Hello,

We supply small driven platforms to machine builders who serve growers, landscapers and building sites. They are asking for a battery-electric load carrier on rubber tracks, with a drop-side bed, driven by radio while the operator walks beside it. Some will sell it as it is. Others will take the bed off and fit their own equipment, so that must be a job for ordinary spanners. We expect to take 300 a year.

It has to carry 500 kg spread over the bed, reach 6 km/h, climb a 15 degree ramp fully loaded and turn on the spot on concrete. We need three hours of loaded driving at walking pace on level ground. It will cross lawns, so keep the loaded ground pressure under 30 kPa.

With its boards shut it must stay within 1,400 mm long and 1,200 mm wide, with 120 mm clear under the middle. The bed's floor should be no higher than 550 mm. A crate 800 mm wide and 950 mm long must stand flat inside the boards, and people unload from both sides and the rear. We would like an own mass of 250 kg, for trailers.

If the radio signal is lost it must stop, and it must hold itself, loaded, on a 20 degree slope. There must be a stop control on the machine that the boards never cover. A dead machine must still be movable by pushing or towing.

It lives outdoors in rain and mud. Our customers' equipment runs on 48 V, so please stay with that. The battery must come out without removing the bed.

We can pay about 6,500 euros each. You have a general fabrication shop with machining and assembly, and your usual suppliers of mouldings, forgings, castings, extrusions, springs, gears, rubber, electronics and coating, so the choice of methods is yours.

Kind regards

# The design

## What the ramp and the turn ask

The parts add up to an estimated 286 kg, so I size for 786 kg, or 7,711 N. I assume a rolling resistance of 0.06.

- Ramp, 15 degrees: 7,711 × (0.259 + 0.06 × 0.966) = 2,440 N. On a sprocket of 68.8 mm pitch radius that is 84 N m a side.
- Turn on the spot: the tracks stand on 810 mm and run 720 mm apart. With friction of 0.7 to 0.9, and the rolling resistance on top, each sprocket needs about 120 to 150 N m, for some seconds. That is with the weight spread evenly along the tracks; on concrete it stands on the wheels, and four equal wheel loads ask 155 to 195 N m.
- Holding on 20 degrees: 7,711 × 0.342 × 0.0688 / 2 = 91 N m a side.

Each side gets a 48 V, 1.5 kW brushless motor: 12 N m up to 1,200 rpm, 23 N m at peak, 2,400 rpm at most. Through a 10:1 worm at 86 per cent it gives 103 N m continuously up to 3.1 km/h, and 198 N m at peak.

## Options, sized at the brief's limits

| Choice | Option | Result |
|---|---|---|
| Track width | 150 mm | 31.7 kPa, too high |
| | **180 mm** | 7,711 / (2 × 0.18 × 0.81) = 26.4 kPa |
| Gearbox | coaxial, motors across | two 275 mm motors fill 550 of the 560 mm between the beams |
| | **worm, motors lengthwise** | fits under the bed |
| Ratio | 7.5 | 77 N m, under the ramp's 84 |
| | 15 | 4.1 km/h |
| | **10** | 103 N m, 6 km/h |
| Sprocket | 5 teeth | 5.2 km/h at most |
| | 8 teeth | the ramp takes 112 N m, over 103 |
| | **6 teeth** | 84 N m, 6 km/h |
| Battery | on the bed | 823 mm of bed length left, under 950 |
| | **between the frame rails** | bed stays whole |

The price also speaks for the worm: a size 063 gearbox with a standard IEC 80 B14 flange is a catalogue part, as is the 180 × 72 × 37 track.

## Taking the track's pull off the gearbox

At peak torque the track pulls with 198 / 0.0688 = 2,880 N. A sprocket overhung from the gearbox would stand 101 mm from its face, and 290 N m would put 190 MPa of bending on a 25 mm shaft. A self-aligning 22205 bearing, 32.5 mm from the sprocket's middle, cuts that to 94 N m and 61 MPa. Torsion is 65 MPa. The shaft is 42CrMo4.

The gearbox is then lined up on the shaft, not the other way round. A shim goes under its feet, its bracket has 11 mm holes for M8 bolts, and two jack screws set it lengthwise.

## Wheels that follow the ground

The end wheels sit in legs of the track beam, a 4 mm channel. The middle two ride on a rocking bogie. With four fixed wheels, a crest could put half the machine, 3,856 N, on one wheel; the bogie shares it between two. That is 964 N per 6204 bearing, against a static rating of about 6.5 kN. On a sharp edge an end wheel can still carry it alone, with 1,928 N a bearing. Every wheel has a lip seal outboard of each bearing.

The sprocket is in front, so in forward drive the pull runs round the idler. The idler's fork ends in a tube that slides in a larger one, set by an M16 screw. I leave out a recoil spring to save cost.

## A low floor and a bed that comes off

The motors' tops are at 386 mm and the bed's sills start at 410, which puts the floor at 492. Two 50 × 50 × 2.5 cross tubes join the beams. In a loaded turn a quarter of the weight, 1,928 N, acts 135 mm outside the bed's posts, and about 0.8 of it sideways at the ground, 165 mm below the tube's middle. That bends one tube with about 0.5 kN m, or 74 MPa.

The bed stands on four posts and is held by eight M12 bolts, reached from below. Over-centre latches hold three boards on pin hinges. Board tubes of 25 × 25 × 1.5 and 1.2 mm skins keep the mass down.

## Pieces, materials and processes at 300 machines a year

| Pieces | Material | Process, and what it asks |
|---|---|---|
| Track beams, bogie and bearing plates | S355 | laser; beams bent, pivot holes opened afterwards |
| Frame, bed and board tubes | S235 | sawn square or mitred, welded in jigs |
| Floor and hatch; skins | S235, 2 mm; DC01, 1.2 mm | laser, flat, stitch welded; hatch countersunk, and the holes for its nuts drilled 4.5 mm through it after welding, then opened to 6 mm with it off, as countersunk heads can't shift |
| Control box | DC01, 1.5 mm | laser, folded; corners sealed |
| Wheels, idlers, rollers | ductile iron | sand cast; groove coned 10 degrees to leave the sand; treads and seats turned |
| Sprocket; its hub | wear steel 450 HB; S235 | laser; turned, bored to size after welding |
| Axles, tension screws | C45 | turned, zinc plated |
| Bogie pins; bushes | hardened shaft steel; phosphor bronze | turned, pins also milled |
| Latch bails | spring steel | wire bending |
| Mat, gaskets, liners | EPDM, foam | die cut |

Eight of the twelve wheels share one pattern, which serves the price. 

## Power, cables and stopping

A 51.2 V, 60 Ah lithium iron phosphate battery holds 3.07 kWh. Level driving at 4 km/h takes 463 N × 1.1 m/s = 0.51 kW, or about 0.73 kW from the battery at an assumed 70 per cent.

Battery cable of 16 mm² runs through glands into the control box at the rear. Each motor's three cables run back through a cleat on the front post, clear of the tracks, with a bow for slack at the plugs.

A 10:1 worm does not lock itself, so each motor has a 12 N m spring-applied brake: 120 N m at the sprocket. A hand release frees it for pushing or towing, and first opens a contact in the stop chain. Loss of signal, the stop button, a charger's plug or a brake release each open the stop chain, without the microcontroller. Both controllers' stop inputs hang on it and slow the motors, at 12 N m at most. After 1.5 s two timers on the interface board, one for each coil, cut the drives and the current that holds the brakes off. Down the 15 degree ramp the pull is 1,550 N. At 6 km/h the motors' 1.5 kW each hold back with 3,000 / 1.67 = 1,800 N, which grows to 2 × 120 / 0.0688 = 3,490 N from 3.1 km/h down. That stops 786 kg in about 1.3 s. On a 20 degree slope the pull is 2,200 N, so from 6 km/h the motors can't slow it before the brakes drop: the interface board has to limit the speed down such slopes. The button sits at 845 mm, above the left board's 820.

## Building and servicing it

1. Weld and coat the undercarriage, bed and boards.
2. Fit the slack tensioners, then bogies and wheels.
3. Fit the bearing housings and shafts, then the motors with their gearboxes.
4. Fit the sprockets, lever on the tracks and tension them.
5. Fit battery, control box and cables, then the bed and its side buffers, hatch, boards and latches.

For service, four screws free the hatch and two bolts the strap, and once unplugged the battery lifts out through a 410 × 300 mm bay. A 12 mm spanner turns the tension screw once its lock nut is slack.

## Check against the brief

| Target | Result | Verdict |
|---|---|---|
| 500 kg | cross tubes at 74 MPa with the weight shared evenly; half the machine on one end wheel, and the welded frame as a whole, aren't worked out | to be worked out and tested |
| 6 km/h | 6.0 at 2,320 of 2,400 rpm; level ground takes 16 of about 53 N m a side there | met |
| 15 degree ramp | 84 of 103 N m | met, up to 3.1 km/h |
| Turn on the spot | 120–150 of 198 N m peak, but up to 195 with the weight on the wheels | not shown; to be tested: motor heat and gearbox rating; if either falls short, a larger drive |
| Three hours | about four | to be tested |
| 30 kPa | 26.4 on average over the tracks | met as an average |
| 1,400 × 1,200 mm | 1,242 × 1,070 over jack screws, rear buffers and latches | met |
| 120 mm clear | 140 under the frame; the axles' ends close beside the tracks are lower, at about 80 | met under the middle |
| Floor 550 mm | 492 | met |
| Crate 800 × 950 mm | 1,092 long; 883 wide beside the stop button's stand; M6 button heads on the hatch would stand 3.3 mm high and tilt a rigid base, so its screws are countersunk, 0.1 mm below the floor, and M4, as a larger head is deeper than the 2 mm sheet | met |
| Unloading on three sides | three drop boards | met |
| 250 kg | about 286 | **missed by 14 per cent**; to ask the buyer: can the trailers take it, or must 36 kg come out at a higher price? |
| Hold on 20 degrees | 120 N m a side, against 91 needed | met |
| Radio drive; stop on lost signal | receiver and stop chain; the transmitter isn't in the model yet | transmitter to be chosen, then both to be tested |
| Stop control never covered | above the left board | met |
| Push or tow when dead | brake releases, towing eye; the worms' drag isn't known | to be tested |
| 48 V | 51.2 V battery, 48 V drives | met |
| Bed off; battery out | eight bolts and the stop button's plug; hatch, strap and battery plug | met |
| Rain and mud | sealed bearings, box and devices | to be tested |
| 6,500 euros | served by catalogue drives and tracks, flat and tube work, one main wheel pattern | not costed |

Trade-offs, some of them still open:

- The brake can't grow much. Above an estimated 14 N m, a stop downhill could pitch the machine over with a load stacked up to the hoop. A brake's spread can use up the 2 N m between, and the motors' peak exceeds it, so the controllers cap their torque at 12 N m in every stop, the ordinary one too, and the stop chain itself orders them to slow, even if the microcontroller hangs, with timers that cut the drives and drop the brakes only afterwards. If the battery cuts out or the key is turned off, the brakes can still fall at speed, so the brake's highest torque has to be agreed with its maker below that limit, and cap, delay and brake have to be tested with that load.
- Dropped side boards hang to about 115 mm from the ground, so the carrier should drive with them shut. Some will still drive with one down, right beside the operator. Left to hang, it would lie against the track, in the way of the bogies' axle ends, which stand out further and rise as the bogies rock. A rubber buffer on an arm under each side of the bed therefore holds the board upright, 68 mm off the track and 26 mm outside those ends. How far a board that is let fall squeezes its buffer has to be tested. The buffers reach 35 mm below the bed's pads, so a bed that is taken off is set down on blocks.
- The tailboard has to open first. Dropped, it hangs in front of the key and isolator.
- Without a recoil spring, a stone in the track loads the idler and shaft directly. That load has to be worked out; if fork, screw or shaft can't take it, the tensioner needs the spring.
- The stop button leaves with the bed. A builder must refit it, and until then the open stop chain keeps the machine still.

## Before its release

The test of stops downhill, with a load up to the hoop, holds up the release. So do the other open points above, the costing among them. The model that follows shows the interface board bare, without its timers. The mass waits for the buyer's answer.

design.py (build123d, millimetres) builds the pieces and their assembly, and ends with product, the parts list, where each made piece names the folder of its shop programs. Its other words: bodies: what moves as one, the first standing still; joins: how the copies of a body hold; joints: a tree, each at 0 in the pose drawn; stops: copies that meet at the end of a range; couples: gears, screws, belts and cables; rolls: how it runs on the floor; cables: drawn only; order: each copy with the way it comes from, and how far; show: about six seconds of the product at work; along: threaded on before the wire is fixed; bends: pressed aside as the other moves; carries: the load of its use; yearly: how many are made in a year; spec: the ratings, loads, sizes and flows of such a product; drives: what moves each axis; tools: tool points with their payload. Part 1 of 4:

FILE: design.py
"""Remote-controlled electric carrier on rubber tracks, with a drop-side bed.

x runs across, y rearward from the bed's front face, z up. Side -1 is the right track, side 1 the left.
"""

import math

from build123d import *


UP = (Align.CENTER, Align.CENTER, Align.MIN)
DOWN = (Align.CENTER, Align.CENTER, Align.MAX)
X, Y, Z = Vector(1, 0, 0), Vector(0, 1, 0), Vector(0, 0, 1)
SIDES = (-1, 1)

# Box tubes: width, height, wall, corner radius
FRAME_TUBE = (50, 50, 2.5, 5)
OUTRIGGER_TUBE = (30, 30, 3, 6)
GUIDE_TUBE = (70, 70, 4, 8)  # guide and slider are precision tube, EN 10305-5, the guide with its weld bead scarfed: 2 of play, and 0.3 at the worst, coated
SLIDER_TUBE = (60, 60, 3, 6)
CHEEK_TUBE = (20, 40, 2, 4)
EDGE_TUBE = (40, 40, 1.5, 3)
BEARER_TUBE = (20, 40, 2, 4)
SILL_TUBE = (40, 40, 2, 4)
HOOP_TUBE = (45, 30, 1.5, 3)
HEAD_RAIL_TUBE = (30, 30, 1.5, 3)
HEAD_RIB_TUBE = (20, 30, 1.5, 3)
BOARD_TUBE = (25, 25, 1.5, 3)
STAND_TUBE = (60, 60, 1.5, 3)

# Rubber track 180 x 72 x 37
TRACK_X = 360
TRACK_W, TRACK_PITCH, TRACK_LINKS = 180, 72, 37
CARCASS, CORD = 14, 8  # thickness, and the steel cord's depth under the inner face
LUG_H, LUG_X, LUG_BASE, LUG_TOP = 16, 58, (60, 40), (42, 16)
BRIDGE_H, BRIDGE_BASE, BRIDGE_TOP = 8, (60, 26), (56, 12)
HORN_H, HORN_X, HORN_BASE, HORN_TOP = 20, 21, (16, 24), (8, 10)  # guide horns inside the loop
WINDOW = (24, 38)  # for the sprocket's teeth

# Wheels: diameter, width
ROAD_WHEEL, IDLER_WHEEL, CARRIER_WHEEL = (130, 130), (130, 104), (104, 104)
RIM_T, WEB_T, WHEEL_GAP = 4.5, 4.5, 64  # the gap passes the guide horns
HUB_D, HUB_L, HUB_CORE = 57, 100, 40
WHEEL_CONE, WHEEL_SEAT = 10, 46.98  # the seat is N7, for a turning outer ring
B6204, B22205 = (20, 47, 14), (25, 52, 23)  # bore, outside, width
WHEEL_SEAL, SEAL_ROOM = (26, 47, 7), 8  # outboard of each bearing, with grease behind it; its lip runs on the spacer
BEARING_SPAN = HUB_L - 2 * (B6204[2] + SEAL_ROOM)
BEARING_OUT = HUB_L / 2 - SEAL_ROOM
SPACER_D, SPACER_BORE, SPACER_LEAD = WHEEL_SEAL[0], 21, 0.5
INNER_D, INNER_COLLAR, INNER_MOUTH = 28, (37, 6), 23.5  # the inner spacer: its collar centres it in the hub, and its mouth catches the axle
DRAW_UP = 0.2  # a wheel's stack is this much short of each bent or welded cheek, which the axle's nuts draw in
AXLE_D, AXLE_HOLE, AXLE_THREAD, AXLE_END = 19.95, 20.5, 16, 26  # ground to slide into 6204 bearings after plating
AXLE_WASHER, AXLE_NUT_H = (17, 30, 3), 8
AXLE_Z = LUG_H + CARCASS + ROAD_WHEEL[0] / 2
BOGIE_Y, WHEEL_STEP = 540, 270
ROAD_Y = [BOGIE_Y + k * WHEEL_STEP for k in (-1.5, -0.5, 0.5, 1.5)]
IDLER_Y, IDLER_Z = 1070, 245
CARRIER_Y = 465

# Sprocket and drive shaft
DRIVE_Y, DRIVE_Z = 48, 262
TEETH = 6
SPROCKET_ROOT_R = TEETH * TRACK_PITCH / (2 * math.pi) - CORD
SPROCKET_TIP_R, SPROCKET_T, TOOTH_ROOT, TOOTH_TIP = 77, 20, 32, 16
SPROCKET_HUB_D, SPROCKET_HUB_IN, SPROCKET_HUB_OUT = 46, 14, 40
SHAFT_D, COLLAR_D, SPROCKET_BORE = 25, 32, 25.02
SHAFT_SEAT, SHAFT_SLIDE = 25.01, 24.98  # ground: k5 under the bearing, g6 where it passes and in the gearbox
SHAFT_FILLET = 1  # on both sides of the collar
KEY_W, KEY_H, KEY_L, KEY_SEAT, KEY_RISE = 8, 7, 40, 4, 3.3  # DIN 6885
END_BOLT, END_PLATE, END_TAPPED = (12, 30), (40, 6), 26

# Track beam, bogie, carrier roller and tensioner
BEAM_W, BEAM_T, BEAM_BEND, BEAM_TOP, BEAM_DEPTH, BEAM_L = 160, 4, 7.5, 205, 65, 780
LEG_R, LEG_ROOT = 28, 340
DRAIN_D, DRAIN_Y = 60, 322
BULKHEAD_T, BEAM_END_H, BULKHEAD_CORNER = 8, 36, 9
BULKHEAD_H = BEAM_DEPTH - BEAM_T  # down to the flanks' edges, so that it backs the cross tube's whole depth
BEAM_END_Y = [BOGIE_Y + k * (BEAM_L / 2 - 2 * BEAM_T) for k in SIDES]
BEAM_IN = TRACK_X - BEAM_W / 2
PIVOT_Z, PIVOT_D, PIVOT_L, PIVOT_HOLE = 173, 20, 184, 32
PIVOT_TUBE, PIVOT_FLAT, PIVOT_PLAY = (31.75, 4), 8, 0.15  # the diameter and wall of 1 1/4 inch tube; the pin's flats, from its axis; their play in the plates
NIPPLE_THREAD, GREASE_WAY, GREASE_HOLE = (6, 8), (5, 38), (3, 35.5)  # diameter, and depth from the pin's outer end
BOGIE_T, BOGIE_END_R, BOGIE_TOP_R, BOGIE_ARCH, BOGIE_SWING = 6, 25, 29, 34, 13.5  # it rocks until an axle's spacer meets the beam
BUSH_D, BUSH_L, BUSH_FLANGE_D, BUSH_FLANGE_T, BUSH_PLAY = 25, 20, 32, 2, 0.8
BOGIE_IN = BEAM_W / 2 + BUSH_PLAY + BUSH_FLANGE_T
FLAT_FROM = BOGIE_IN - PIVOT_PLAY
FORK_W, FORK_T, FORK_BEND, FORK_H, FORK_REACH = 128, 8, 10, 52, 80
LUG_W = 50
GUIDE_Y, GUIDE_L, GUIDE_PLATE_T = 735, 175, 10
GUIDE_Z = BEAM_TOP + GUIDE_TUBE[1] / 2
CHEEK_Y, CHEEK_L = 785, 110
NUT_PLATE, NUT_PLATE_T, NUT_PLATE_Y = 57, 20, 795
SLIDER_Y = NUT_PLATE_Y + NUT_PLATE_T
SLIDER_L = IDLER_Y - FORK_REACH - SLIDER_Y
TENSION_D, TENSION_PITCH, TENSION_IN, TENSION_OUT = 16, 2, 105, 60
TENSION_COLLAR, TENSION_END, TENSION_HEX = (28, 10), (13.5, 16), 12  # diameter and length; the end passes the lock nut, and has a hexagon for a spanner
SLACKEN, TIGHTEN = 50, 3  # drawn with a new track taut; as it wears, the screw takes up 25 in all

# Centre frame
FRAME_TOP = 190
FRAME_Z = FRAME_TOP - FRAME_TUBE[1] / 2
CROSS_Y = (285, 830)
RAIL_X = 225
RAIL_Y = CROSS_Y[0] + FRAME_TUBE[0] / 2
RAIL_L = CROSS_Y[1] - CROSS_Y[0] - FRAME_TUBE[0]
POST_Y = (480, CROSS_Y[1])
PAD, PAD_T, CAP_T, PAD_BOLTS, PAD_THREAD = (60, 130), 15, 8, 90, 12
OUTRIGGER_X, OUTRIGGER_L = 140, 290
OUTRIGGER_Y = CROSS_Y[1] + FRAME_TUBE[0] / 2
# M6 rivet nuts: countersunk ones in the tubes, and closed ones with a flat head in the control box
NUT_HOLE, NUT_SINK, NUT_HEAD, M6_HOLE, SOCKET_HOLE = 9, 11, (13, 1.5), 7.5, 17
OUTRIGGER_TOP = FRAME_TOP - NUT_HEAD[1]
OUTRIGGER_Z = OUTRIGGER_TOP - OUTRIGGER_TUBE[1] / 2
BUFFER, BUFFER_STUD, BUFFER_PLATE, BUFFER_PLATE_T = (40, 40), (8, 23), 28, 8  # on each outrigger's end, for the tailboard's ribs to fall on
EYE_T, EYE_REACH, EYE_R, EYE_HOLE = 6, 30, 20, 20  # towing eye on the rear cross tube

# Worm gearbox 063 with an IEC 80 B14 flange, and its motor
GEARBOX_X = 203
GEAR_W, GEAR_HALF, GEAR_TOP, GEAR_CENTRES, GEAR_HUB_L, GEAR_RATIO = 103, 72, 102, 63, 112, 10
FOOT_HOLES, FOOT_T, FOOT_THREAD, FOOT_BOLT_L = (85, 100), 8, 8, 30
# The gearbox is lined up on its shaft before it is bolted down: a shim fills the gap under it, and two jack screws set it along its wide bolt holes.
FOOT_SHIM, FOOT_SHIM_T, FOOT_SHIM_WINDOW, BRACKET_HOLE = (GEAR_W, 130), 2, (64, 100), 11
JACK_SCREW, JACK_Z, JACK_GAP, JACK_EAR = (8, 20), 198, 3, 12
FOOT_BLOCK, FOOT_BLOCK_T = (16, 22), 10
FOOT_WASHER, BED_WASHER = (8.7, 16.6, 2.5), (13, 25.4, 3.4)  # wedge-locking pairs
FLANGE_Y, FLANGE_W, FLANGE_CORNER, FLANGE_T, FLANGE_PCD, SPIGOT_D = 95, 120, 12, 8, 100, 80  # IEC 80 B14, square outside
MOTOR_SHAFT, MOTOR_L, BRAKE_L = (19, 40), 225, 50
STATOR_D, ROTOR_D, CORE_FROM, CORE_TO, WINDING_L = 104, 66, 45, 170, 17
RELEASE_AT, RELEASE_L, RELEASE_SWING = (64, 0, MOTOR_L + 30), 70, 90  # the brake's hand release, on the inboard side
# Its bearings and seals: bore, outside, width, and where each begins
OUTPUT_BEARING, END_BEARING, INPUT_BEARING = (45, 75, 16, 22), (30, 62, 16, -63), (35, 62, 14, 45)
OUTPUT_SEAL, END_SEAL, INPUT_SEAL = (45, 65, 10, 43), (30, 62, 7, 65), (35, 52, 8, 80)
WORM_Z = DRIVE_Z + GEAR_CENTRES
MOTOR_Y = DRIVE_Y + FLANGE_Y
BRACKET_W, BRACKET_H, BRACKET_T, BRACKET_BEND, BRACKET_CAP_T = 124, 45, 4, 4, 6
BRACKET_Y, BRACKET_TOP = DRIVE_Y - GEAR_HALF - JACK_GAP, FRAME_TOP - FOOT_SHIM_T
BRACKET_L = CROSS_Y[0] - FRAME_TUBE[0] / 2 - BRACKET_Y

# Self-aligning shaft bearing; its housing reaches in between the guide horns, up to the sprocket
PLATE_T, PLATE_R, PLATE_BACK = 12, 50, 235
HOUSING_PILOT, HOUSING_FLANGE, HOUSING_BODY = (50, 4), (92, 8), (62, 64)  # diameter, length
HOUSING_PCD, HOUSING_THREAD, HOUSING_SEAT, HOUSING_BORE = 77, 8, 36, 44
BORE_CLIP = (55, 2.15)  # DIN 472 groove
SHAFT_CLIP = (23.9, 1.3)  # DIN 471 groove
SHIM = (25, 35, 1)
GEAR_IN, GEAR_OUT = GEARBOX_X - GEAR_HUB_L / 2, GEARBOX_X + GEAR_HUB_L / 2
SHAFT_X = GEAR_IN - 6
SHAFT_BEARING_X = BEAM_IN + HOUSING_SEAT
SEAT_FROM = SHAFT_BEARING_X - SHAFT_X
COLLAR_FROM, COLLAR_TO = SEAT_FROM + B22205[2], TRACK_X - SPROCKET_HUB_IN - SHAFT_X
SHAFT_L = TRACK_X + SPROCKET_HUB_OUT - 1 - SHAFT_X
SHAFT_GROOVE = GEAR_IN - SHIM[2] - SHAFT_CLIP[1] - SHAFT_X
KEY_AT = (GEARBOX_X - 30 - SHAFT_X, GEARBOX_X + 30 - SHAFT_X, COLLAR_TO + 26)

# Bed and headboard
BED_L, BED_W, BED_Z = 1150, 1000, 450
DECK_Z = BED_Z + EDGE_TUBE[1]
BEARER_Y = (255, 480, 800)
SILL_Y, SILL_L = 200, 945
PAD_Z = BED_Z - SILL_TUBE[1] - PAD_T
POST_L = PAD_Z - CAP_T - FRAME_TOP
FLOOR_T, FLOOR_INSET, PANEL_T, PANEL_LAP = 2, 12, 1.2, 12
# A flush hatch lies over two bays of the floor: the battery comes out through one, and the other opens on the control box
HATCH_Y, BAY_STEP = BEARER_Y[2], BEARER_Y[2] - BEARER_Y[1]
BAY_L, BAY_Y = BAY_STEP - BEARER_TUBE[0], [HATCH_Y + k * BAY_STEP / 2 for k in SIDES]
HATCH_W, HATCH_GAP, HATCH_RIB_L = 472, 1, 400
HATCH_SCREW, HATCH_HEAD, HATCH_HOLE, HATCH_SINK = (4, 16), 8, 4.5, 8.2  # M4, countersunk: a larger head is deeper than the sheet
HATCH_NUT_HOLE, HATCH_NUT_SINK = 6, 8  # drilled 4.5 through the hatch once the bed is welded, then opened with it off
FINGER_HOLE, FINGER_HOLES = 25, [(k * 175, 40) for k in SIDES]
HEAD_D = HOOP_TUBE[1]
HEAD_TOP, HOOP_TOP, HOOP_CORNER = 866, 1043, 105
HEAD_SPAN = BED_W - 2 * HOOP_TUBE[0]
HEAD_RIB_X = (HEAD_SPAN + HEAD_RIB_TUBE[0]) / 6
HOOP_X, HOOP_Z = (BED_W - HOOP_TUBE[0]) / 2, HOOP_TOP - HOOP_TUBE[0] / 2
HOOP_CUT = HOOP_CORNER - HOOP_TUBE[0] / 2 * (1 - math.tan(math.radians(22.5)))
HOOP_POST_L = HOOP_Z - HOOP_CUT - DECK_Z
POST_SCREW_X, POST_SCREW_Z = -485, (582, 637, 692)
# The stop button faces outward over the left board, from a stand behind the headboard: no board covers it, up or down
STAND_X, STAND_Y, STAND_Z, STAND_TOP = 440, HEAD_D + PANEL_T + STAND_TUBE[1] / 2, DECK_Z + FLOOR_T, HEAD_TOP
STOP_X, STOP_Z, STAND_PLUG = STAND_X + STAND_TUBE[0] / 2, 845, (2, 5)  # the plug's head and depth
DEVICE_HOLE = 22.5  # IEC 60947-5-1: 22.3 to 22.7
GROMMET_HOLE, SILL_HOLE_Y = 12, 735  # its lead runs down the stand and along inside the left sill

# Drop boards
BOARD_Z, BOARD_H, BOARD_GAP = 494, 326, 4
SIDE_L = BED_L - HEAD_D - BOARD_GAP
SIDE_Y = BED_L - SIDE_L / 2
TAIL_L = BED_W - 2 * (BOARD_TUBE[0] + BOARD_GAP)
HINGE_Z, HINGE_D, HINGE_BODY_L, HINGE_PIN_D, HINGE_PIN_L = 467, 18, 45, 10, 47
BARREL_D, BARREL_BORE, BARREL_L, BARREL_PLAY = 16, 10.5, 40, 1
HINGE_CLIP = (8, 1.05)  # DIN 6799 groove
SIDE_HINGES, TAIL_HINGES, STRAP_T, STRAP_AT = 600, 540, 10, 26
ROPE_HOOKS, ROPE_HOOK_D, ROPE_HOOK_W, ROPE_HOOK_LEG, ROPE_HOOK_LEAN = 560, 8, 115, 48, 20
SIDE_DROP, TAIL_DROP = 180, 175  # all fall on buffers: the tailboard clear of the tracks and the side boards, and those clear of the tracks and the bogies' axle ends
BUFFER_ARM_T, BUFFER_DROP = 6, 70  # a side board's buffer hangs on an arm, that far below the bed's side
SIDE_BUFFER_X = BED_W / 2 + HINGE_D - BUFFER[1] - BUFFER_PLATE_T  # the back of its plate

# Over-centre latch: a slot in the board's gusset goes over a fixed hook, and the bail is drawn down between the gusset and the hook's lip.
# Points are (out from the face, up from the handle's pivot).
LATCH_Z, REAR_LATCH_X = 738, 490
LATCH_PIVOT, BAIL_EYE, BAIL_KNEE, BAIL_TOP = (16, 0), (11, -38), (34, 8), (9, 62)
RIVET_D, RIVET_HOLE = 8, 8.2
LATCH_LUG_T, HOOK_T, GUSSET_T = 12, 6, 6
HOOK_Z, HOOK_H, HOOK_LIP, GUSSET_SLOT = BAIL_TOP[1] - 4, 16, 5, (11, 20)
HANDLE_W, HANDLE_T, HANDLE_NOSE, HANDLE_L, HANDLE_WEB, HANDLE_TILT = 17, 2, 12, 152, 11, 5
BAIL_D, BAIL_W, BAIL_BEND, BAIL_EYE_D = 3.5, 22.5, 8, 10.5
BAIL_FREE = 5.2  # degrees that each knee is bent further than it sits: the bail is stretched by 2.2, and pulls with 190 N
BAIL_GRIP = round(BAIL_W + BAIL_D + 1)
HANDLE_STOP, BAIL_OPEN = 80, 150
LIFTING = [(35, 21.8), (60, 39)]  # angles of handle and bail as the bar rises out of the hook

# Battery
BATTERY, BATTERY_Y = (280, 270, 215), BAY_Y[0]
BATTERY_GRIPS, BATTERY_GRIP = 190, (56, 130, 40)  # two sunk handles: their spacing, and each one's pocket
BATTERY_SOCKET, BATTERY_PLUG, PLUG_AT = (40, 30, 10), (48, 50, 36), 55  # on its top, along y
FUSE_CAP, FUSE_THREAD, FUSE_AT = (40, 16), (30, 12), -70  # diameter and length
TRAY_T, TRAY_Z, TRAY_FLANGE = 3, 150, (240, 190)  # the floor lies above the frame's underside
TRAY_H = FRAME_TOP + TRAY_T - TRAY_Z
LINER, LINER_T, LINER_ROOM = ((260, 24), 3), 6, 4  # foam on the tray's walls and under the strap, squeezed by a third
TRAY_W, TRAY_L = (size + 2 * (LINER_ROOM + TRAY_T) for size in BATTERY[:2])
MAT, MAT_T = ((TRAY_W - 14, TRAY_L - 14), 5), 5  # size and corner radius, thickness
BATTERY_Z = TRAY_Z + TRAY_T + MAT_T
BATTERY_TOP = BATTERY_Z + BATTERY[2]
HOLD_W, HOLD_T, HOLD_Z = 40, 3, BATTERY_TOP + LINER_ROOM
HOLD_SPAN, HOLD_BOLTS = 360, 336  # the strap lifts straight out through the hatch, between the motor cables
CLINCH_NUT = (8.7, 0.9, 11, 4)  # M6: diameter and length of its shank, and of its body
TRAY_BOLT_Y = (-75, 0, 75)

# Control box and what it holds
BOX_W, BOX_L, BOX_H, BOX_T, BOX_Y = 310, 230, 150, 1.5, 1010
BOX_FRONT, BOX_REAR, BOX_FLOOR = BOX_Y - BOX_L / 2, BOX_Y + BOX_L / 2, FRAME_TOP + BOX_T
BOX_BOLT_Y = (925, 1095)
LID_H, LID_PLAY, GASKET_T, GASKET_SQUEEZE = (28, 20), NUT_HEAD[1] + 0.2, 6, 2
GASKET, GASKET_WINDOW = ((BOX_W + 2, BOX_L + 2), 2), ((BOX_W - 25, BOX_L - 25), 6)  # size and corner radius
RING_T, RING_ROOM, SEALANT = 1.2, 1, 10
RINGS = {6.35: 10, 16: 19, 20: 24, 22: 29}  # a flat rubber ring seals each gland and panel device: thread, outside
LID_Z = FRAME_TOP + BOX_H + GASKET_T - GASKET_SQUEEZE + BOX_T
LID_SCREW_Y, LID_SCREW_Z, LID_HOLE = (930, 1090), 327, 6.6  # close holes keep the gasket squeezed
LANE_X, LANE_STEP = 186, 27  # three cables, one over the other, from each motor
# Each controller hangs outside a side wall, with its fins and its motor's plugs in the open; only its terminals reach into the box.
CONTROLLER, CONTROLLER_Y, CONTROLLER_Z, CONTROLLER_HOLES = (55, 160, 100), 1025, 262, (130, 70)
CONTROLLER_FINS, FIN = 13, (28, 3, 12)  # height, thickness, pitch
CONTROLLER_PAD, CONTROLLER_WINDOW = (140, 80, 1.6), (124, 24)  # the pad seats on the wall when the gasket is squeezed by a fifth
FACE_GASKET, FACE_GASKET_WINDOW, FACE_GASKET_T = (CONTROLLER[1:], 3), ((144, 84), 3), 2
MINUS_Y, PLUS_Y, BRAKE_Y, SIGNAL_Y = 975, 1005, 1040, 1068
CONTACTOR_AT, CONVERTER_AT, FUSES_AT, RELAY_AT, DIODE_AT = (0, 1022), (85, 1045), (70, MINUS_Y), (-10, 935), (70, 930)
RECEIVER_AT, PCB_AT = (-80, 1098), (-87, 1010)
UNIT_HOLES = 44  # between the two screws under each floor unit
PCB, PCB_CORNER, PCB_HOLES, STANDOFF_L = (100, 80, 1.6), 3, (90, 70), 10
PCB_PLUGS = {"supply": (33, -28), "coil": (35, 22), "relay": (26, 30), "stop": (10, 30), "charger": (-3, 30), "receiver": (-27, 30), "right": (-38, 12), "left": (-38, -14)}
PANEL_Z = 307
ISOLATOR_X, CHARGE_X, KEY_X, GAUGE_X, AERIAL_X = 70, 15, -30, -72, -110
ISOLATOR_STUDS, ISOLATOR_DEPTH = 32, 58
GLAND_X, SOCKET_X, M12_PLUG_L = ISOLATOR_X + ISOLATOR_STUDS / 2, 130, 55  # in the front wall: the battery's leads, and the sockets of brakes and stop button
CLEAT_HOLES, CLEAT_T = 92, 6


def place(origin, z_dir=Z, x_dir=None):
    """Where a piece stands: its origin, and the ways in which its own z and x point."""
    x_dir = x_dir or (Y if abs(Vector(z_dir).X) > 0.9 else X)
    return Plane(origin, x_dir=x_dir, z_dir=z_dir).location


def corners(size):
    return [(i * size[0] / 2, j * size[1] / 2) for i in SIDES for j in SIDES]


def bolt_circle(pcd, count=4, start=45):
    return [(pcd / 2 * math.cos(a), pcd / 2 * math.sin(a)) for a in (math.radians(start + 360 * k / count) for k in range(count))]


def tangent(a, b):
    """The outer tangent from circle a to circle b, each (u, v, r), on the right of the way from a to b."""
    way = math.atan2(b[1] - a[1], b[0] - a[0]) - math.acos((a[2] - b[2]) / math.hypot(b[0] - a[0], b[1] - a[1]))
    return [(u + r * math.cos(way), v + r * math.sin(way)) for u, v, r in (a, b)], way


def wrapped(circles):
    """The face inside a band that is drawn tight round circles, listed counter-clockwise."""
    runs = [tangent(a, b) for a, b in zip(circles, circles[1:] + circles[:1])]
    with BuildSketch(mode=Mode.PRIVATE) as face:
        with BuildLine():
            for (u, v, r), (_, before), (ends, way) in zip(circles, runs[-1:] + runs, runs):
                CenterArc((u, v), r, math.degrees(before), math.degrees(way - before) % 360)
                Line(*ends)
        make_face()
    return face.sketch


def bent(points, thickness, radius):
    """The section of a sheet that is bent along a middle line, with that inner radius."""
    with BuildSketch(mode=Mode.PRIVATE) as section:
        with BuildLine():
            FilletPolyline(*points, radius=radius + thickness / 2)
        trace(line_width=thickness)
    return section.sketch


def turned(*profile):
    """A solid of revolution about z, from points (diameter, z)."""
    with BuildPart(mode=Mode.PRIVATE) as body:
        with BuildSketch(Plane.XZ):
            Polygon(*[(d / 2, z) for d, z in profile], align=None)
        revolve(axis=Axis.Z)
    return body.part


def ring(bore, outside, length, start=0):
    return turned((bore, start), (outside, start), (outside, start + length), (bore, start + length))


def plate(size, thickness, corner, holes=(), hole_d=0):
    with BuildPart() as flat:
        with BuildSketch():
            RectangleRounded(*size, corner)
            if holes:
                with Locations(*holes):
                    Circle(hole_d / 2, mode=Mode.SUBTRACT)
        extrude(amount=thickness)
    return flat.part


# ---------------------------------------------------------------- sawn tubes
# Each is its section, its length on the axis, its two mitres, and its holes (place on a wall, way in, diameter, countersink).

POST_SCREW_HOLES = [((POST_SCREW_X + HOOP_X, -HEAD_D / 2, z - DECK_Z), (0, 1, 0), 11, None) for z in POST_SCREW_Z]
OUTRIGGER_HOLES = [((k * OUTRIGGER_TUBE[0] / 2, 0, y - OUTRIGGER_Y), (-k, 0, 0), d, None) for k, d in ((1, M6_HOLE), (-1, SOCKET_HOLE)) for y in BOX_BOLT_Y]
TUBES = {
    "cross_tube": (FRAME_TUBE, 2 * BEAM_IN, (0, 0), []),
    "rail": (FRAME_TUBE, RAIL_L, (0, 0), [((FRAME_TUBE[0] / 2, 0, BATTERY_Y + y - RAIL_Y), (-1, 0, 0), NUT_HOLE, NUT_SINK) for y in TRAY_BOLT_Y]),
    "front_post": (FRAME_TUBE, POST_L, (0, 0), [((FRAME_TUBE[0] / 2, 0, WORM_Z - FRAME_TOP + k * CLEAT_HOLES / 2), (-1, 0, 0), NUT_HOLE, NUT_SINK) for k in SIDES]),
    "rear_post": (FRAME_TUBE, POST_L, (0, 0), []),
    "outrigger": (OUTRIGGER_TUBE, OUTRIGGER_L, (0, 0), OUTRIGGER_HOLES),
    "tension_guide": (GUIDE_TUBE, GUIDE_L, (0, 0), []),
    "guide_cheek": (CHEEK_TUBE, CHEEK_L, (0, 0), []),
    "slider": (SLIDER_TUBE, SLIDER_L, (0, 0), []),
    "bed_side": (EDGE_TUBE, BED_L - EDGE_TUBE[0], (45, 45), []),
    "bed_end": (EDGE_TUBE, BED_W - EDGE_TUBE[0], (45, 45), []),
    "bearer": (BEARER_TUBE, BED_W - 2 * EDGE_TUBE[0], (0, 0), []),
    "sill": (SILL_TUBE, SILL_L, (0, 0), [((0, SILL_TUBE[1] / 2, SILL_HOLE_Y - SILL_Y), (0, -1, 0), GROMMET_HOLE, None)]),
    "trimmer": (EDGE_TUBE, BAY_L, (0, 0), [((EDGE_TUBE[0] / 2, 0, BAY_L / 2), (-1, 0, 0), HATCH_NUT_HOLE, HATCH_NUT_SINK)]),
    "hatch_rib": (BOARD_TUBE, HATCH_RIB_L, (0, 0), []),
    "right_hoop_post": (HOOP_TUBE, HOOP_POST_L, (0, 22.5), POST_SCREW_HOLES),
    "left_hoop_post": (HOOP_TUBE, HOOP_POST_L, (0, 22.5), []),
    "hoop_corner": (HOOP_TUBE, HOOP_CUT * math.sqrt(2), (22.5, 22.5), []),
    "hoop_top": (HOOP_TUBE, 2 * (HOOP_X - HOOP_CUT), (22.5, 22.5), []),
    "head_rail": (HEAD_RAIL_TUBE, HEAD_SPAN, (0, 0), []),
    "head_rib": (HEAD_RIB_TUBE, HEAD_TOP - DECK_Z - 2 * HEAD_RAIL_TUBE[0], (0, 0), []),
    "stop_stand": (STAND_TUBE, STAND_TOP - STAND_Z, (0, 0), [((STAND_TUBE[0] / 2, 0, STOP_Z - STAND_Z), (-1, 0, 0), DEVICE_HOLE, None)]),
    "side_rail": (BOARD_TUBE, SIDE_L - BOARD_TUBE[0], (45, 45), []),
    "tail_rail": (BOARD_TUBE, TAIL_L - BOARD_TUBE[0], (45, 45), []),
    "board_stile": (BOARD_TUBE, BOARD_H - BOARD_TUBE[0], (45, 45), []),
    "board_rib": (BOARD_TUBE, BOARD_H - 2 * BOARD_TUBE[0], (0, 0), []),
}


def sawn_tube(name):
    """A box tube along z; its mitres shorten the +x side."""
    (w, h, wall, corner), length, mitres, holes = TUBES[name]
    start, end = (w * math.tan(math.radians(m)) for m in mitres)
    with BuildPart() as tube:
        with BuildSketch(Plane.XY.offset(-w)):
            RectangleRounded(w, h, corner)
            RectangleRounded(w - 2 * wall, h - 2 * wall, corner - wall, mode=Mode.SUBTRACT)
        extrude(amount=length + 2 * w)
        with BuildSketch(Plane.XZ):  # the two saw cuts
            Polygon((-w, -start), (w, start), (w, length - end), (-w, length + end), align=None)
        extrude(amount=h, both=True, mode=Mode.INTERSECT)
        for at, way, d, sink in holes:
            with Locations(place(at, way)):
                Cylinder(d / 2, 2 * wall + 2, mode=Mode.SUBTRACT)
                if sink:
                    Cone(sink / 2, d / 2, (sink - d) / 2, align=UP, mode=Mode.SUBTRACT)
    return tube.part


def make_cross_tube():
    return sawn_tube("cross_tube")


def make_rail():
    return sawn_tube("rail")


def make_front_post():
    return sawn_tube("front_post")


def make_rear_post():
    return sawn_tube("rear_post")


def make_outrigger():
    return sawn_tube("outrigger")


def make_tension_guide():
    return sawn_tube("tension_guide")


def make_guide_cheek():
    return sawn_tube("guide_cheek")


def make_slider():
    return sawn_tube("slider")


def make_bed_side():
    return sawn_tube("bed_side")


def make_bed_end():
    return sawn_tube("bed_end")


def make_bearer():
    return sawn_tube("bearer")


def make_sill():
    return sawn_tube("sill")


def make_trimmer():
    return sawn_tube("trimmer")


def make_hatch_rib():
    return sawn_tube("hatch_rib")


def make_right_hoop_post():
    return sawn_tube("right_hoop_post")


def make_left_hoop_post():
    return sawn_tube("left_hoop_post")


def make_hoop_corner():
    return sawn_tube("hoop_corner")


def make_hoop_top():
    return sawn_tube("hoop_top")


def make_head_rail():
    return sawn_tube("head_rail")


def make_head_rib():
    return sawn_tube("head_rib")


def make_stop_stand():
    return sawn_tube("stop_stand")


def make_side_rail():
    return sawn_tube("side_rail")


def make_tail_rail():
    return sawn_tube("tail_rail")


def make_board_stile():
    return sawn_tube("board_stile")


def make_board_rib():
    return sawn_tube("board_rib")


# ---------------------------------------------------------------- track and wheels

SPROCKET_CIRCLE = (DRIVE_Y, DRIVE_Z, SPROCKET_ROOT_R)
LOOP = [SPROCKET_CIRCLE, (ROAD_Y[0], AXLE_Z, ROAD_WHEEL[0] / 2), (ROAD_Y[-1], AXLE_Z, ROAD_WHEEL[0] / 2), (IDLER_Y, IDLER_Z, IDLER_WHEEL[0] / 2)]
(_, TOP_RUN), TOP_WAY = tangent(LOOP[-1], LOOP[0])
CARRIER_Z = TOP_RUN[1] - (CARRIER_WHEEL[0] / 2 + (CARRIER_Y - TOP_RUN[0]) * math.cos(TOP_WAY)) / math.sin(TOP_WAY)
TOOTH_WAY = 160  # where one tooth points, from +y toward +z


def track_stations(offset):
    """A frame on the cord line for each link: x across, y along the track, z outward."""
    cord = (Plane.YZ * wrapped([(y, z, r + CORD) for y, z, r in LOOP])).wire()
    tooth = Vector(0, DRIVE_Y, DRIVE_Z) + Y.rotate(Axis.X, TOOTH_WAY) * (SPROCKET_ROOT_R + CORD)
    first, middle = cord.param_at_point(tooth), cord.center(CenterOf.BOUNDING_BOX)
    for k in range(TRACK_LINKS):
        u = (first + (k + offset) / TRACK_LINKS) % 1
        point, out = cord.position_at(u), X.cross(cord.tangent_at(u))
        yield Plane(point, x_dir=X, z_dir=out if out.dot(point - middle) > 0 else -out).location


def block(base, top, low, high):
    """A tapered rubber block."""
    with BuildPart(mode=Mode.PRIVATE) as rubber:
        for size, z in ((base, low), (top, high)):
            with BuildSketch(Plane.XY.offset(z)):
                Rectangle(*size)
        loft(ruled=True)
    return rubber.part


def make_track():
    face = CARCASS - CORD
    lug = block(LUG_BASE, LUG_TOP, face - 3, face + LUG_H)
    bridge = block(BRIDGE_BASE, BRIDGE_TOP, face - 2, face + BRIDGE_H)
    horn = block(HORN_BASE, HORN_TOP, 1 - CORD, -CORD - HORN_H)
    with BuildPart() as link:
        add(bridge)
        with GridLocations(2 * LUG_X, 0, 2, 1):
            add(lug)
    with BuildPart() as track:
        with BuildSketch(Plane.YZ):
            add(wrapped([(y, z, r + CARCASS) for y, z, r in LOOP]))
            add(wrapped(LOOP), mode=Mode.SUBTRACT)
        extrude(amount=TRACK_W / 2, both=True)
        chamfer(track.edges().filter_by(lambda e: abs(e.center().X) > 1), 2)
        with Locations(*track_stations(0)):
            Box(*WINDOW, 2 * CARCASS, mode=Mode.SUBTRACT)
        with Locations(*track_stations(0.5)):
            add(link.part)
            with GridLocations(2 * HORN_X, 0, 2, 1):
                add(horn)
    return track.part


def web_face(size, r):
    """Where the gap's wall lies at that radius: the webs are coned, to leave the sand."""
    return WHEEL_GAP / 2 - (size[0] / 2 - r) * math.tan(math.radians(WHEEL_CONE))


def spool_half(size, rim_stock=0, hub_stock=0):
    """Half of a double-rimmed wheel's section as cast, in (radius, z), without its bearing seat."""
    r, end, hub, bore, face = size[0] / 2, size[1] / 2 + rim_stock, HUB_D / 2, HUB_CORE / 2, HUB_L / 2 + hub_stock
    roots = [(hub, web_face(size, hub)), (r - RIM_T, web_face(size, r - RIM_T) + WEB_T), (hub, web_face(size, hub) + WEB_T)]
    with BuildSketch(mode=Mode.PRIVATE) as half:
        Polygon((bore, 0), (hub, 0), roots[0], (r + rim_stock, web_face(size, r + rim_stock)), (r + rim_stock, end), (r - RIM_T, end), *roots[1:], (hub, face), (bore, face), align=None)
        fillet([v for v in half.vertices() if any(math.dist((v.X, v.Y), root) < 0.01 for root in roots)], 3)
    return half.sketch


def spool(size):
    r, end, seat, face = size[0] / 2, size[1] / 2, WHEEL_SEAT / 2, HUB_L / 2
    with BuildPart() as wheel:
        with BuildSketch(Plane.XZ):
            add(spool_half(size))
            Polygon((0, BEARING_SPAN / 2), (seat, BEARING_SPAN / 2), (seat, face - 0.5), (seat + 0.5, face), (0, face), align=None, mode=Mode.SUBTRACT)
            Polygon((r - 1, end), (r, end - 1), (r, end), align=None, mode=Mode.SUBTRACT)
            mirror(about=Plane.XZ)
        revolve(axis=Axis.Z)
    return wheel.part


def make_road_wheel():
    return spool(ROAD_WHEEL)


def make_idler():
    return spool(IDLER_WHEEL)


def make_carrier_roller():
    return spool(CARRIER_WHEEL)


# What holds each kind of wheel: width over the two cheeks, and their thickness
MOUNTS = {"road": (BEAM_W, BEAM_T), "bogie": (2 * (BOGIE_IN + BOGIE_T), BOGIE_T), "narrow": (FORK_W, FORK_T)}
SPACERS = {kind: w / 2 - t - BEARING_OUT - (0 if kind == "bogie" else DRAW_UP) for kind, (w, t) in MOUNTS.items()}
STATIONS = [("road", ROAD_Y[0], AXLE_Z), ("bogie", ROAD_Y[1], AXLE_Z), ("bogie", ROAD_Y[2], AXLE_Z), ("road", ROAD_Y[3], AXLE_Z),
            ("narrow", IDLER_Y, IDLER_Z), ("narrow", CARRIER_Y, CARRIER_Z)]


def axle_profile(kind):
    """From the middle to one end, in (diameter, z). The bogie's plates are clamped on the shoulders; elsewhere the shank lies in the cheeks, and the nuts clamp the stack."""
    shank, end = BOGIE_IN if kind == "bogie" else MOUNTS[kind][0] / 2 - 0.5, MOUNTS[kind][0] / 2 + AXLE_END
    return [(AXLE_D, shank - 0.3), (AXLE_D - 0.6, shank), (AXLE_THREAD, shank), (AXLE_THREAD, end - 1.5), (AXLE_THREAD - 3, end)]


def axle(kind):
    half = axle_profile(kind) + [(0, axle_profile(kind)[-1][1])]
    return turned(*[(d, -z) for d, z in reversed(half)], *half)


def make_road_axle():
    return axle("road")


def make_bogie_axle():
    return axle("bogie")


def make_narrow_axle():
    return axle("narrow")


# From the middle to one end, outside and then in the bore
INNER_PROFILE = [(INNER_COLLAR[0], INNER_COLLAR[1] / 2), (INNER_D, INNER_COLLAR[1] / 2), (INNER_D, BEARING_SPAN / 2)]
INNER_LEAD = [(INNER_MOUTH, BEARING_SPAN / 2), (SPACER_BORE, BEARING_SPAN / 2 - 2)]


def make_inner_spacer():
    half = INNER_PROFILE + INNER_LEAD
    return turned(*half, *[(d, -z) for d, z in reversed(half)])


def spacer(kind):
    """Its chamfered end, on z = 0, goes through the wheel's seal, which then holds it in line for the axle."""
    return turned((SPACER_BORE, 0), (SPACER_D - 2 * SPACER_LEAD, 0), (SPACER_D, SPACER_LEAD), (SPACER_D, SPACERS[kind]), (SPACER_BORE, SPACERS[kind]))


def make_road_spacer():
    return spacer("road")


def make_bogie_spacer():
    return spacer("bogie")


def make_narrow_spacer():
    return spacer("narrow")


# ---------------------------------------------------------------- undercarriage


def make_track_beam():
    """An inverted channel along y, its top on z = 0, with a leg for a road wheel at each end."""
    side, axle_at, drop = (BEAM_W - BEAM_T) / 2, 1.5 * WHEEL_STEP, BEAM_TOP - AXLE_Z
    foot = -drop - LEG_R
    with BuildPart() as beam:
        with BuildSketch(Plane.XZ):
            add(bent([(-side, foot), (-side, -BEAM_T / 2), (side, -BEAM_T / 2), (side, foot)], BEAM_T, BEAM_BEND))
        extrude(amount=axle_at + 2 * LEG_R, both=True)
        with BuildSketch(Plane.YZ) as flank:
            Polygon((0, 0), (0, -BEAM_DEPTH), (LEG_ROOT, -BEAM_DEPTH), (axle_at - 18, foot), (axle_at + 42, foot), (BEAM_L / 2, -3 * BEAM_T), (BEAM_L / 2, 0), align=None)
            fillet([v for v in flank.vertices() if v.X > 1 and v.Y < -BEAM_DEPTH / 2], LEG_R - 4)
            with Locations((axle_at, -drop)):
                Circle(AXLE_HOLE / 2, mode=Mode.SUBTRACT)
            mirror(about=Plane.YZ)
            with Locations((0, PIVOT_Z - BEAM_TOP)):
                Circle(PIVOT_HOLE / 2, mode=Mode.SUBTRACT)
        extrude(amount=BEAM_W, both=True, mode=Mode.INTERSECT)
        with Locations((0, DRAIN_Y - BOGIE_Y, 0)):
            Cylinder(DRAIN_D / 2, 4 * BEAM_T, mode=Mode.SUBTRACT)
    return beam.part


def beam_web(height, thickness):
    """It stands across the track beam and keeps its flanks square; its top edge is y = 0."""
    with BuildPart() as web:
        with BuildSketch() as outline:
            Rectangle(BEAM_W - 2 * BEAM_T, height, align=(Align.CENTER, Align.MAX))
            chamfer(outline.vertices().group_by(Axis.Y)[-1], BULKHEAD_CORNER)
        extrude(amount=thickness)
    return web.part


def make_bulkhead():
    """In line with a cross tube, whose bending it carries across the beam."""
    return beam_web(BULKHEAD_H, BULKHEAD_T)


def make_beam_end():
    """Over an end wheel: it takes the side thrust of a skid turn off the legs' bends."""
    return beam_web(BEAM_END_H, BEAM_T)


def make_bogie_plate():
    """A boomerang about its pivot, whose hole has a flat on top to carry the pin round."""
    reach, drop = WHEEL_STEP / 2, PIVOT_Z - AXLE_Z
    end, crown, arch = (reach, -drop, BOGIE_END_R), (0, 0, BOGIE_TOP_R), (0, -BOGIE_ARCH, 1)
    with BuildSketch() as pivot:
        Circle(PIVOT_D / 2 + PIVOT_PLAY)
        split(bisect_by=Plane.ZX.offset(PIVOT_FLAT + PIVOT_PLAY), keep=Keep.BOTTOM)
    with BuildPart() as bogie:
        with BuildSketch() as outline:
            add(wrapped([arch, end, crown]))
            mirror(about=Plane.YZ)
            fillet([v for v in outline.vertices() if abs(v.X) < 0.01 and v.Y < -1], 120)
            add(pivot.sketch, mode=Mode.SUBTRACT)
            with Locations((-reach, -drop), (reach, -drop)):
                Circle(AXLE_THREAD / 2 + 0.15, mode=Mode.SUBTRACT)
        extrude(amount=BOGIE_T)
    return bogie.part


BUSH_BORE, BUSH_FIT = PIVOT_D + 0.1, BUSH_D + 0.06  # the pin runs in it, and it is pressed into the pivot tube
BUSH_PROFILE = [(BUSH_FLANGE_D, -BUSH_FLANGE_T), (BUSH_FLANGE_D, 0), (BUSH_FIT, 0), (BUSH_FIT, BUSH_L - 0.5), (BUSH_FIT - 1, BUSH_L)]


def make_bogie_bush():
    return turned((BUSH_BORE, -BUSH_FLANGE_T), *BUSH_PROFILE, (BUSH_BORE, BUSH_L))


def make_pivot_tube():
    """It is welded through both flanks of the track beam, and holds the grease between its two bushes."""
    return ring(BUSH_D, PIVOT_TUBE[0], BEAM_W, -BEAM_W / 2)


def make_bogie_pin():
    """The shoulders of its two flats, toward +x, keep it between the bogie's plates; it draws out once the outer plate is off. It is greased from +z."""
    end, (thread, tapped), (way, depth), (cross, at) = PIVOT_L / 2, NIPPLE_THREAD, GREASE_WAY, GREASE_HOLE
    with BuildPart() as pin:
        Cylinder(PIVOT_D / 2, PIVOT_L)
        chamfer(pin.edges().filter_by(GeomType.CIRCLE), 1)
        with Locations(*[(PIVOT_FLAT, 0, k * end) for k in SIDES]):
            Box(PIVOT_D, PIVOT_D, 2 * (end - FLAT_FROM), align=(Align.MIN, Align.CENTER, Align.CENTER), mode=Mode.SUBTRACT)
        add(turned((0, end), (thread, end), (thread, end - tapped), (way, end - tapped), (way, end - depth), (0, end - depth - 0.3 * way)), mode=Mode.SUBTRACT)
        with Locations(place((0, 0, end - at), X)):
            Cylinder(cross / 2, PIVOT_D, align=UP, mode=Mode.SUBTRACT)
    return pin.part


def make_roller_lug():
    height = CARRIER_Z - BEAM_TOP
    with BuildPart() as lug:
        with BuildSketch():
            Rectangle(LUG_W, height, align=(Align.CENTER, Align.MAX))
            Circle(LUG_W / 2)
            Circle(AXLE_HOLE / 2, mode=Mode.SUBTRACT)
        extrude(amount=FORK_T)
    return lug.part


def make_idler_fork():
    """A flat bar bent to a U; its back lies on z = 0."""
    side = (FORK_W - FORK_T) / 2
    with BuildPart() as fork:
        with BuildSketch(Plane.XZ):
            add(bent([(-side, FORK_REACH + FORK_H), (-side, FORK_T / 2), (side, FORK_T / 2), (side, FORK_REACH + FORK_H)], FORK_T, FORK_BEND))
        extrude(amount=SLIDER_TUBE[1], both=True)
        with BuildSketch(Plane.YZ):
            back = SLIDER_TUBE[1] / 2 + 4
            Polygon((-back, 0), (back, 0), (back, 4 * FORK_T), (FORK_H / 2, FORK_REACH), (-FORK_H / 2, FORK_REACH), (-back, 4 * FORK_T), align=None)
            with Locations((0, FORK_REACH)):
                Circle(FORK_H / 2)
            with Locations((IDLER_Z - GUIDE_Z, FORK_REACH)):
                Circle(AXLE_HOLE / 2, mode=Mode.SUBTRACT)
        extrude(amount=FORK_W, both=True, mode=Mode.INTERSECT)
    return fork.part


def make_guide_plate():
    return plate((GUIDE_TUBE[0] - 4, GUIDE_TUBE[1] - 4), GUIDE_PLATE_T, 7, [(0, 0)], TENSION_D + 0.5)


def make_nut_plate():
    return plate((NUT_PLATE, NUT_PLATE), NUT_PLATE_T, 5, [(0, 0)], TENSION_D)


TENSION_PROFILE = [(TENSION_END[0] - 2, -TENSION_OUT), (TENSION_END[0], 1 - TENSION_OUT), (TENSION_END[0], TENSION_END[1] - TENSION_OUT), (TENSION_D, TENSION_END[1] + 1.5 - TENSION_OUT),
                   (TENSION_D, 0), (TENSION_COLLAR[0], 0)]


def make_tension_screw():
    """The collar bears on z = 0; the long thread runs in the slider, the short one takes the lock nut and ends in a hexagon."""
    collar, thick = TENSION_COLLAR
    with BuildPart() as screw:
        add(turned((0, -TENSION_OUT), *TENSION_PROFILE, (collar, thick), (TENSION_D, thick), (TENSION_D, TENSION_IN - 1.5), (TENSION_D - 3, TENSION_IN), (0, TENSION_IN)))
        with BuildSketch(Plane.XY.offset(-TENSION_OUT)):
            Circle(TENSION_D)
            RegularPolygon(TENSION_HEX / 2, 6, major_radius=False, mode=Mode.SUBTRACT)
        extrude(amount=TENSION_END[1], mode=Mode.SUBTRACT)
    return screw.part


def make_gearbox_bracket():
    """An inverted channel along y from its front end, its top on z = 0."""
    side = (BRACKET_W - BRACKET_T) / 2
    with BuildPart() as bracket:
        with BuildSketch(Plane.XZ):
            add(bent([(-side, -BRACKET_H), (-side, -BRACKET_T / 2), (side, -BRACKET_T / 2), (side, -BRACKET_H)], BRACKET_T, BRACKET_BEND))
        extrude(amount=-BRACKET_L)
        with Locations((0, DRIVE_Y - BRACKET_Y, 0)):
            with GridLocations(*FOOT_HOLES, 2, 2):
                Cylinder(BRACKET_HOLE / 2, 4 * BRACKET_T, mode=Mode.SUBTRACT)
    return bracket.part


JACK_HOLES = [(k * FOOT_HOLES[0] / 2, JACK_Z - BRACKET_TOP) for k in SIDES]


def make_bracket_cap():
    """The bracket's top is y = 0; two ears above it carry the jack screws."""
    with BuildPart() as cap:
        with BuildSketch():
            RectangleRounded(BRACKET_W - 2, BRACKET_H - 1, 6, align=(Align.CENTER, Align.MAX))
            with Locations(*JACK_HOLES):
                Rectangle(2 * JACK_EAR, 2 * JACK_EAR, align=(Align.CENTER, Align.MAX))
                Circle(JACK_EAR)
                Circle(JACK_SCREW[0] / 2, mode=Mode.SUBTRACT)
        extrude(amount=BRACKET_CAP_T)
    return cap.part


def make_foot_shim():
    with BuildPart() as shim:
        add(plate(FOOT_SHIM, FOOT_SHIM_T, 4, corners(FOOT_HOLES), FOOT_THREAD + 1))
        with BuildSketch():
            RectangleRounded(*FOOT_SHIM_WINDOW, 6)
        extrude(amount=FOOT_SHIM_T, mode=Mode.SUBTRACT)
    return shim.part


def make_foot_block():
    """The nut of a rear foot bolt, where no spanner reaches: the gearbox's end frame keeps it from turning."""
    return plate(FOOT_BLOCK, FOOT_BLOCK_T, 2, [(0, 0)], FOOT_THREAD)


def make_bearing_plate():
    """About the drive shaft; its tail lies on the track beam's inner flank."""
    back, top, low = PLATE_BACK - DRIVE_Y, BEAM_TOP - DRIVE_Z, BEAM_TOP - BEAM_DEPTH - DRIVE_Z
    with BuildPart() as arm:
        with BuildSketch():
            add(wrapped([(0, 0, PLATE_R), (back - 100, low + 14, 10), (back, low + 14, 10), (back, top - 10, 10)]))
            Circle(HOUSING_PILOT[0] / 2 + 0.15, mode=Mode.SUBTRACT)
            with Locations(*bolt_circle(HOUSING_PCD)):
                Circle(HOUSING_THREAD / 2, mode=Mode.SUBTRACT)
        extrude(amount=PLATE_T)
    return arm.part


PAD_HOLES = [(0, k * PAD_BOLTS / 2) for k in SIDES]


def make_post_cap():
    return plate(PAD, CAP_T, 8, PAD_HOLES, PAD_THREAD + 1.5)


def make_bed_pad():
    return plate(PAD, PAD_T, 8, PAD_HOLES, PAD_THREAD)


def make_buffer_plate():
    return plate((BUFFER_PLATE, BUFFER_PLATE), BUFFER_PLATE_T, 5, [(0, 0)], BUFFER_STUD[0])


def make_towing_eye():
    """Its root lies on x = 0."""
    with BuildPart() as eye:
        with BuildSketch():
            Rectangle(EYE_REACH, 2 * EYE_R, align=(Align.MIN, Align.CENTER))
            with Locations((EYE_REACH, 0)):
                Circle(EYE_R)
                Circle(EYE_HOLE / 2, mode=Mode.SUBTRACT)
        extrude(amount=EYE_T)
    return eye.part


# ---------------------------------------------------------------- drive


def make_sprocket():
    """Six teeth, the first along +x; the track's cross bars sit on the root circle between them."""
    root = math.sqrt(SPROCKET_ROOT_R**2 - (TOOTH_ROOT / 2) ** 2)
    with BuildPart() as sprocket:
        with BuildSketch() as outline:
            Circle(SPROCKET_ROOT_R)
            with PolarLocations(0, TEETH):
                Polygon((root, -TOOTH_ROOT / 2), (SPROCKET_TIP_R, -TOOTH_TIP / 2), (SPROCKET_TIP_R, TOOTH_TIP / 2), (root, TOOTH_ROOT / 2), align=None)
            fillet(outline.vertices(), 4)
            Circle(SPROCKET_HUB_D / 2 + 0.15, mode=Mode.SUBTRACT)
        extrude(amount=SPROCKET_T)
    return sprocket.part


SPROCKET_HUB_PROFILE = [(SPROCKET_HUB_D + 8, -SPROCKET_HUB_IN), (SPROCKET_HUB_D + 8, -SPROCKET_T / 2), (SPROCKET_HUB_D, -SPROCKET_T / 2), (SPROCKET_HUB_D, SPROCKET_HUB_OUT - 1),
                        (SPROCKET_HUB_D - 2, SPROCKET_HUB_OUT)]

def make_sprocket_hub():
    """The toothed plate is welded against its shoulder."""
    with BuildPart() as hub:
        add(turned((SPROCKET_BORE, 1 - SPROCKET_HUB_IN), (SPROCKET_BORE + 2, -SPROCKET_HUB_IN), *SPROCKET_HUB_PROFILE, (SPROCKET_BORE, SPROCKET_HUB_OUT)))
        Box(SHAFT_D / 2 + KEY_RISE, KEY_W, 4 * SPROCKET_HUB_OUT, align=(Align.MIN, Align.CENTER, Align.CENTER), mode=Mode.SUBTRACT)
    return hub.part


def make_drive_shaft():
    """From its inner end along z; the keyways face +x."""
    with BuildPart() as shaft:
        add(turned((0, 0), (SHAFT_SLIDE - 2, 0), (SHAFT_SLIDE, 1), (SHAFT_SLIDE, SEAT_FROM), (SHAFT_SEAT, SEAT_FROM), (SHAFT_SEAT, COLLAR_FROM), (COLLAR_D, COLLAR_FROM),
                   (COLLAR_D, COLLAR_TO), (SHAFT_D, COLLAR_TO), (SHAFT_D, SHAFT_L - 1), (SHAFT_D - 2, SHAFT_L), (0, SHAFT_L)))
        shoulders = shaft.edges().filter_by(GeomType.CIRCLE).filter_by_position(Axis.Z, COLLAR_FROM - 0.1, COLLAR_TO + 0.1)
        fillet([edge for edge in shoulders if edge.radius < SHAFT_D / 2 + 1], SHAFT_FILLET)
        add(ring(SHAFT_CLIP[0], COLLAR_D, SHAFT_CLIP[1], SHAFT_GROOVE), mode=Mode.SUBTRACT)
        with BuildSketch(Plane.YZ.offset(SHAFT_D / 2 - KEY_SEAT)):
            with Locations(*[(0, z) for z in KEY_AT]):
                SlotOverall(KEY_L, KEY_W, rotation=90)
        extrude(amount=KEY_H, mode=Mode.SUBTRACT)
        depth = END_TAPPED  # M12, drilled 6 deeper
        add(turned((0, SHAFT_L), (END_BOLT[0], SHAFT_L), (END_BOLT[0], SHAFT_L - depth), (10.2, SHAFT_L - depth), (10.2, SHAFT_L - depth - 6), (0, SHAFT_L - depth - 9)), mode=Mode.SUBTRACT)
    return shaft.part


def make_end_plate():
    return ring(END_BOLT[0] + 0.5, *END_PLATE)


SLEEVE = (26, 32, SHAFT_BEARING_X - GEAR_OUT)


def make_shaft_sleeve():
    return ring(*SLEEVE)


def make_bearing_housing():
    """Its flange seats on z = 0."""
    (pilot, deep), (flange, thick), (body, length), seat = HOUSING_PILOT, HOUSING_FLANGE, HOUSING_BODY, B22205[1]
    with BuildPart() as housing:
        add(turned((HOUSING_BORE, -deep), (pilot - 1, -deep), (pilot, 0.5 - deep), (pilot, 0), (flange, 0), (flange, thick), (body, thick), (body, length - 0.5), (body - 1, length),
                   (seat + 1, length), (seat, length - 0.5), (seat, HOUSING_SEAT), (HOUSING_BORE, HOUSING_SEAT)))
        add(ring(HOUSING_BORE, BORE_CLIP[0], BORE_CLIP[1], HOUSING_SEAT + B22205[2]), mode=Mode.SUBTRACT)
        with Locations(*bolt_circle(HOUSING_PCD)):
            Cylinder((HOUSING_THREAD + 1) / 2, thick, align=UP, mode=Mode.SUBTRACT)
    return housing.part


def motor_flange(thickness, start=0):
    with BuildPart(mode=Mode.PRIVATE) as flange:
        with BuildSketch(Plane.XY.offset(start)):
            RectangleRounded(FLANGE_W, FLANGE_W, FLANGE_CORNER)
        extrude(amount=thickness)
    return flange.part


def make_gearbox_housing():
    """Finned aluminium case about its output axis, x; the worm lies above, along y."""
    side, half, top, worm = GEAR_W / 2, GEAR_HALF, GEAR_TOP, GEAR_CENTRES
    with BuildPart() as case:
        Cylinder(62, 66, rotation=(0, 90, 0))  # round the wheel
        Cylinder(55, 100, rotation=(0, 90, 0))
        Cylinder(40, 106, rotation=(0, 90, 0))
        with Locations((0, 0, worm)):
            Box(76, 2 * half - 4, 70)  # round the worm
        with BuildSketch(Plane.XZ.offset(half), Plane.XZ.offset(10 - half)) as frames:
            with Locations((0, (top - half) / 2)):
                RectangleRounded(GEAR_W, top + half, 4)
            with Locations((0, -19)):
                RectangleRounded(68, 90, 6, mode=Mode.SUBTRACT)
        extrude(amount=-10)
        with BuildSketch(Plane.XZ):  # foot rails, top rails and fins
            with Locations((-side + 9, FOOT_T / 2 - half), (side - 9, FOOT_T / 2 - half)):
                Rectangle(18, FOOT_T)
            with Locations((-side + 5, top - 4), (side - 5, top - 4)):
                RectangleRounded(10, 8, 3)
            with Locations((0, top - 4)):
                with GridLocations(10, 0, 7, 1):
                    Rectangle(3, 7)
            with Locations((0, worm + 12)):
                with GridLocations(0, 10, 1, 3):
                    Rectangle(GEAR_W - 4, 3)
            with Locations((0, -19)):
                with GridLocations(12, 0, 5, 1):
                    Rectangle(3, 96)
        extrude(amount=half - 3, both=True)
        with Locations(place((0, 0, worm), Y)):
            add(ring(0, 72, FLANGE_Y - half, half))
            add(motor_flange(FLANGE_T, FLANGE_Y - FLANGE_T))
            add(turned((0, -half), (62, -half), (62, -47), (44, -47), (44, 45), (62, 45), (62, 59), (52, 59), (52, FLANGE_Y - 3.5), (SPIGOT_D + 0.05, FLANGE_Y - 3.5),
                       (SPIGOT_D + 0.05, FLANGE_Y), (0, FLANGE_Y)), mode=Mode.SUBTRACT)
            with Locations(*[(u, v, FLANGE_Y - FLANGE_T) for u, v in bolt_circle(FLANGE_PCD)]):
                Cylinder(3.3, FLANGE_T, align=UP, mode=Mode.SUBTRACT)
            with Locations(*[(u + math.copysign(9, u), v, FLANGE_Y - FLANGE_T) for u, v in bolt_circle(FLANGE_PCD)]):
                Box(36, 18, 28, align=DOWN, mode=Mode.SUBTRACT)  # room for the motor's bolts
            with Locations(*[(u, v, -half) for u, v in corners((80, 56)) + corners((82, 0))[::2]]):
                Cylinder(3.5, 6, align=UP, mode=Mode.SUBTRACT)  # cored pockets round the worm's end
        with Locations(place((0, 0, 0), X)):
            add(turned((0, -53), (65, -53), (65, -38), (75, -38), (75, -22), (112, -22), (112, 22), (75, 22), (75, 38), (65, 38), (65, 53), (0, 53)), mode=Mode.SUBTRACT)
            with Locations((0, 0, -50), (0, 0, 50)):
                with PolarLocations(47.5, 8, 22.5):
                    Cylinder(3.4, 20, mode=Mode.SUBTRACT)  # for an output flange
                with PolarLocations(47.5, 8):
                    Box(9, 20, 10, mode=Mode.SUBTRACT)
        with Locations(*[(u, v, -half) for u, v in corners(FOOT_HOLES)]):
            Cylinder(4.25, FOOT_T, align=UP, mode=Mode.SUBTRACT)
    return case.part


def keyed_bore(d, key, rise, start, length):
    with BuildPart(mode=Mode.PRIVATE) as bore:
        with BuildSketch(Plane.XY.offset(start)):
            Circle(d / 2 + 0.01)
            Rectangle(d / 2 + rise, key, align=(Align.MIN, Align.CENTER))
        extrude(amount=length)
    return bore.part
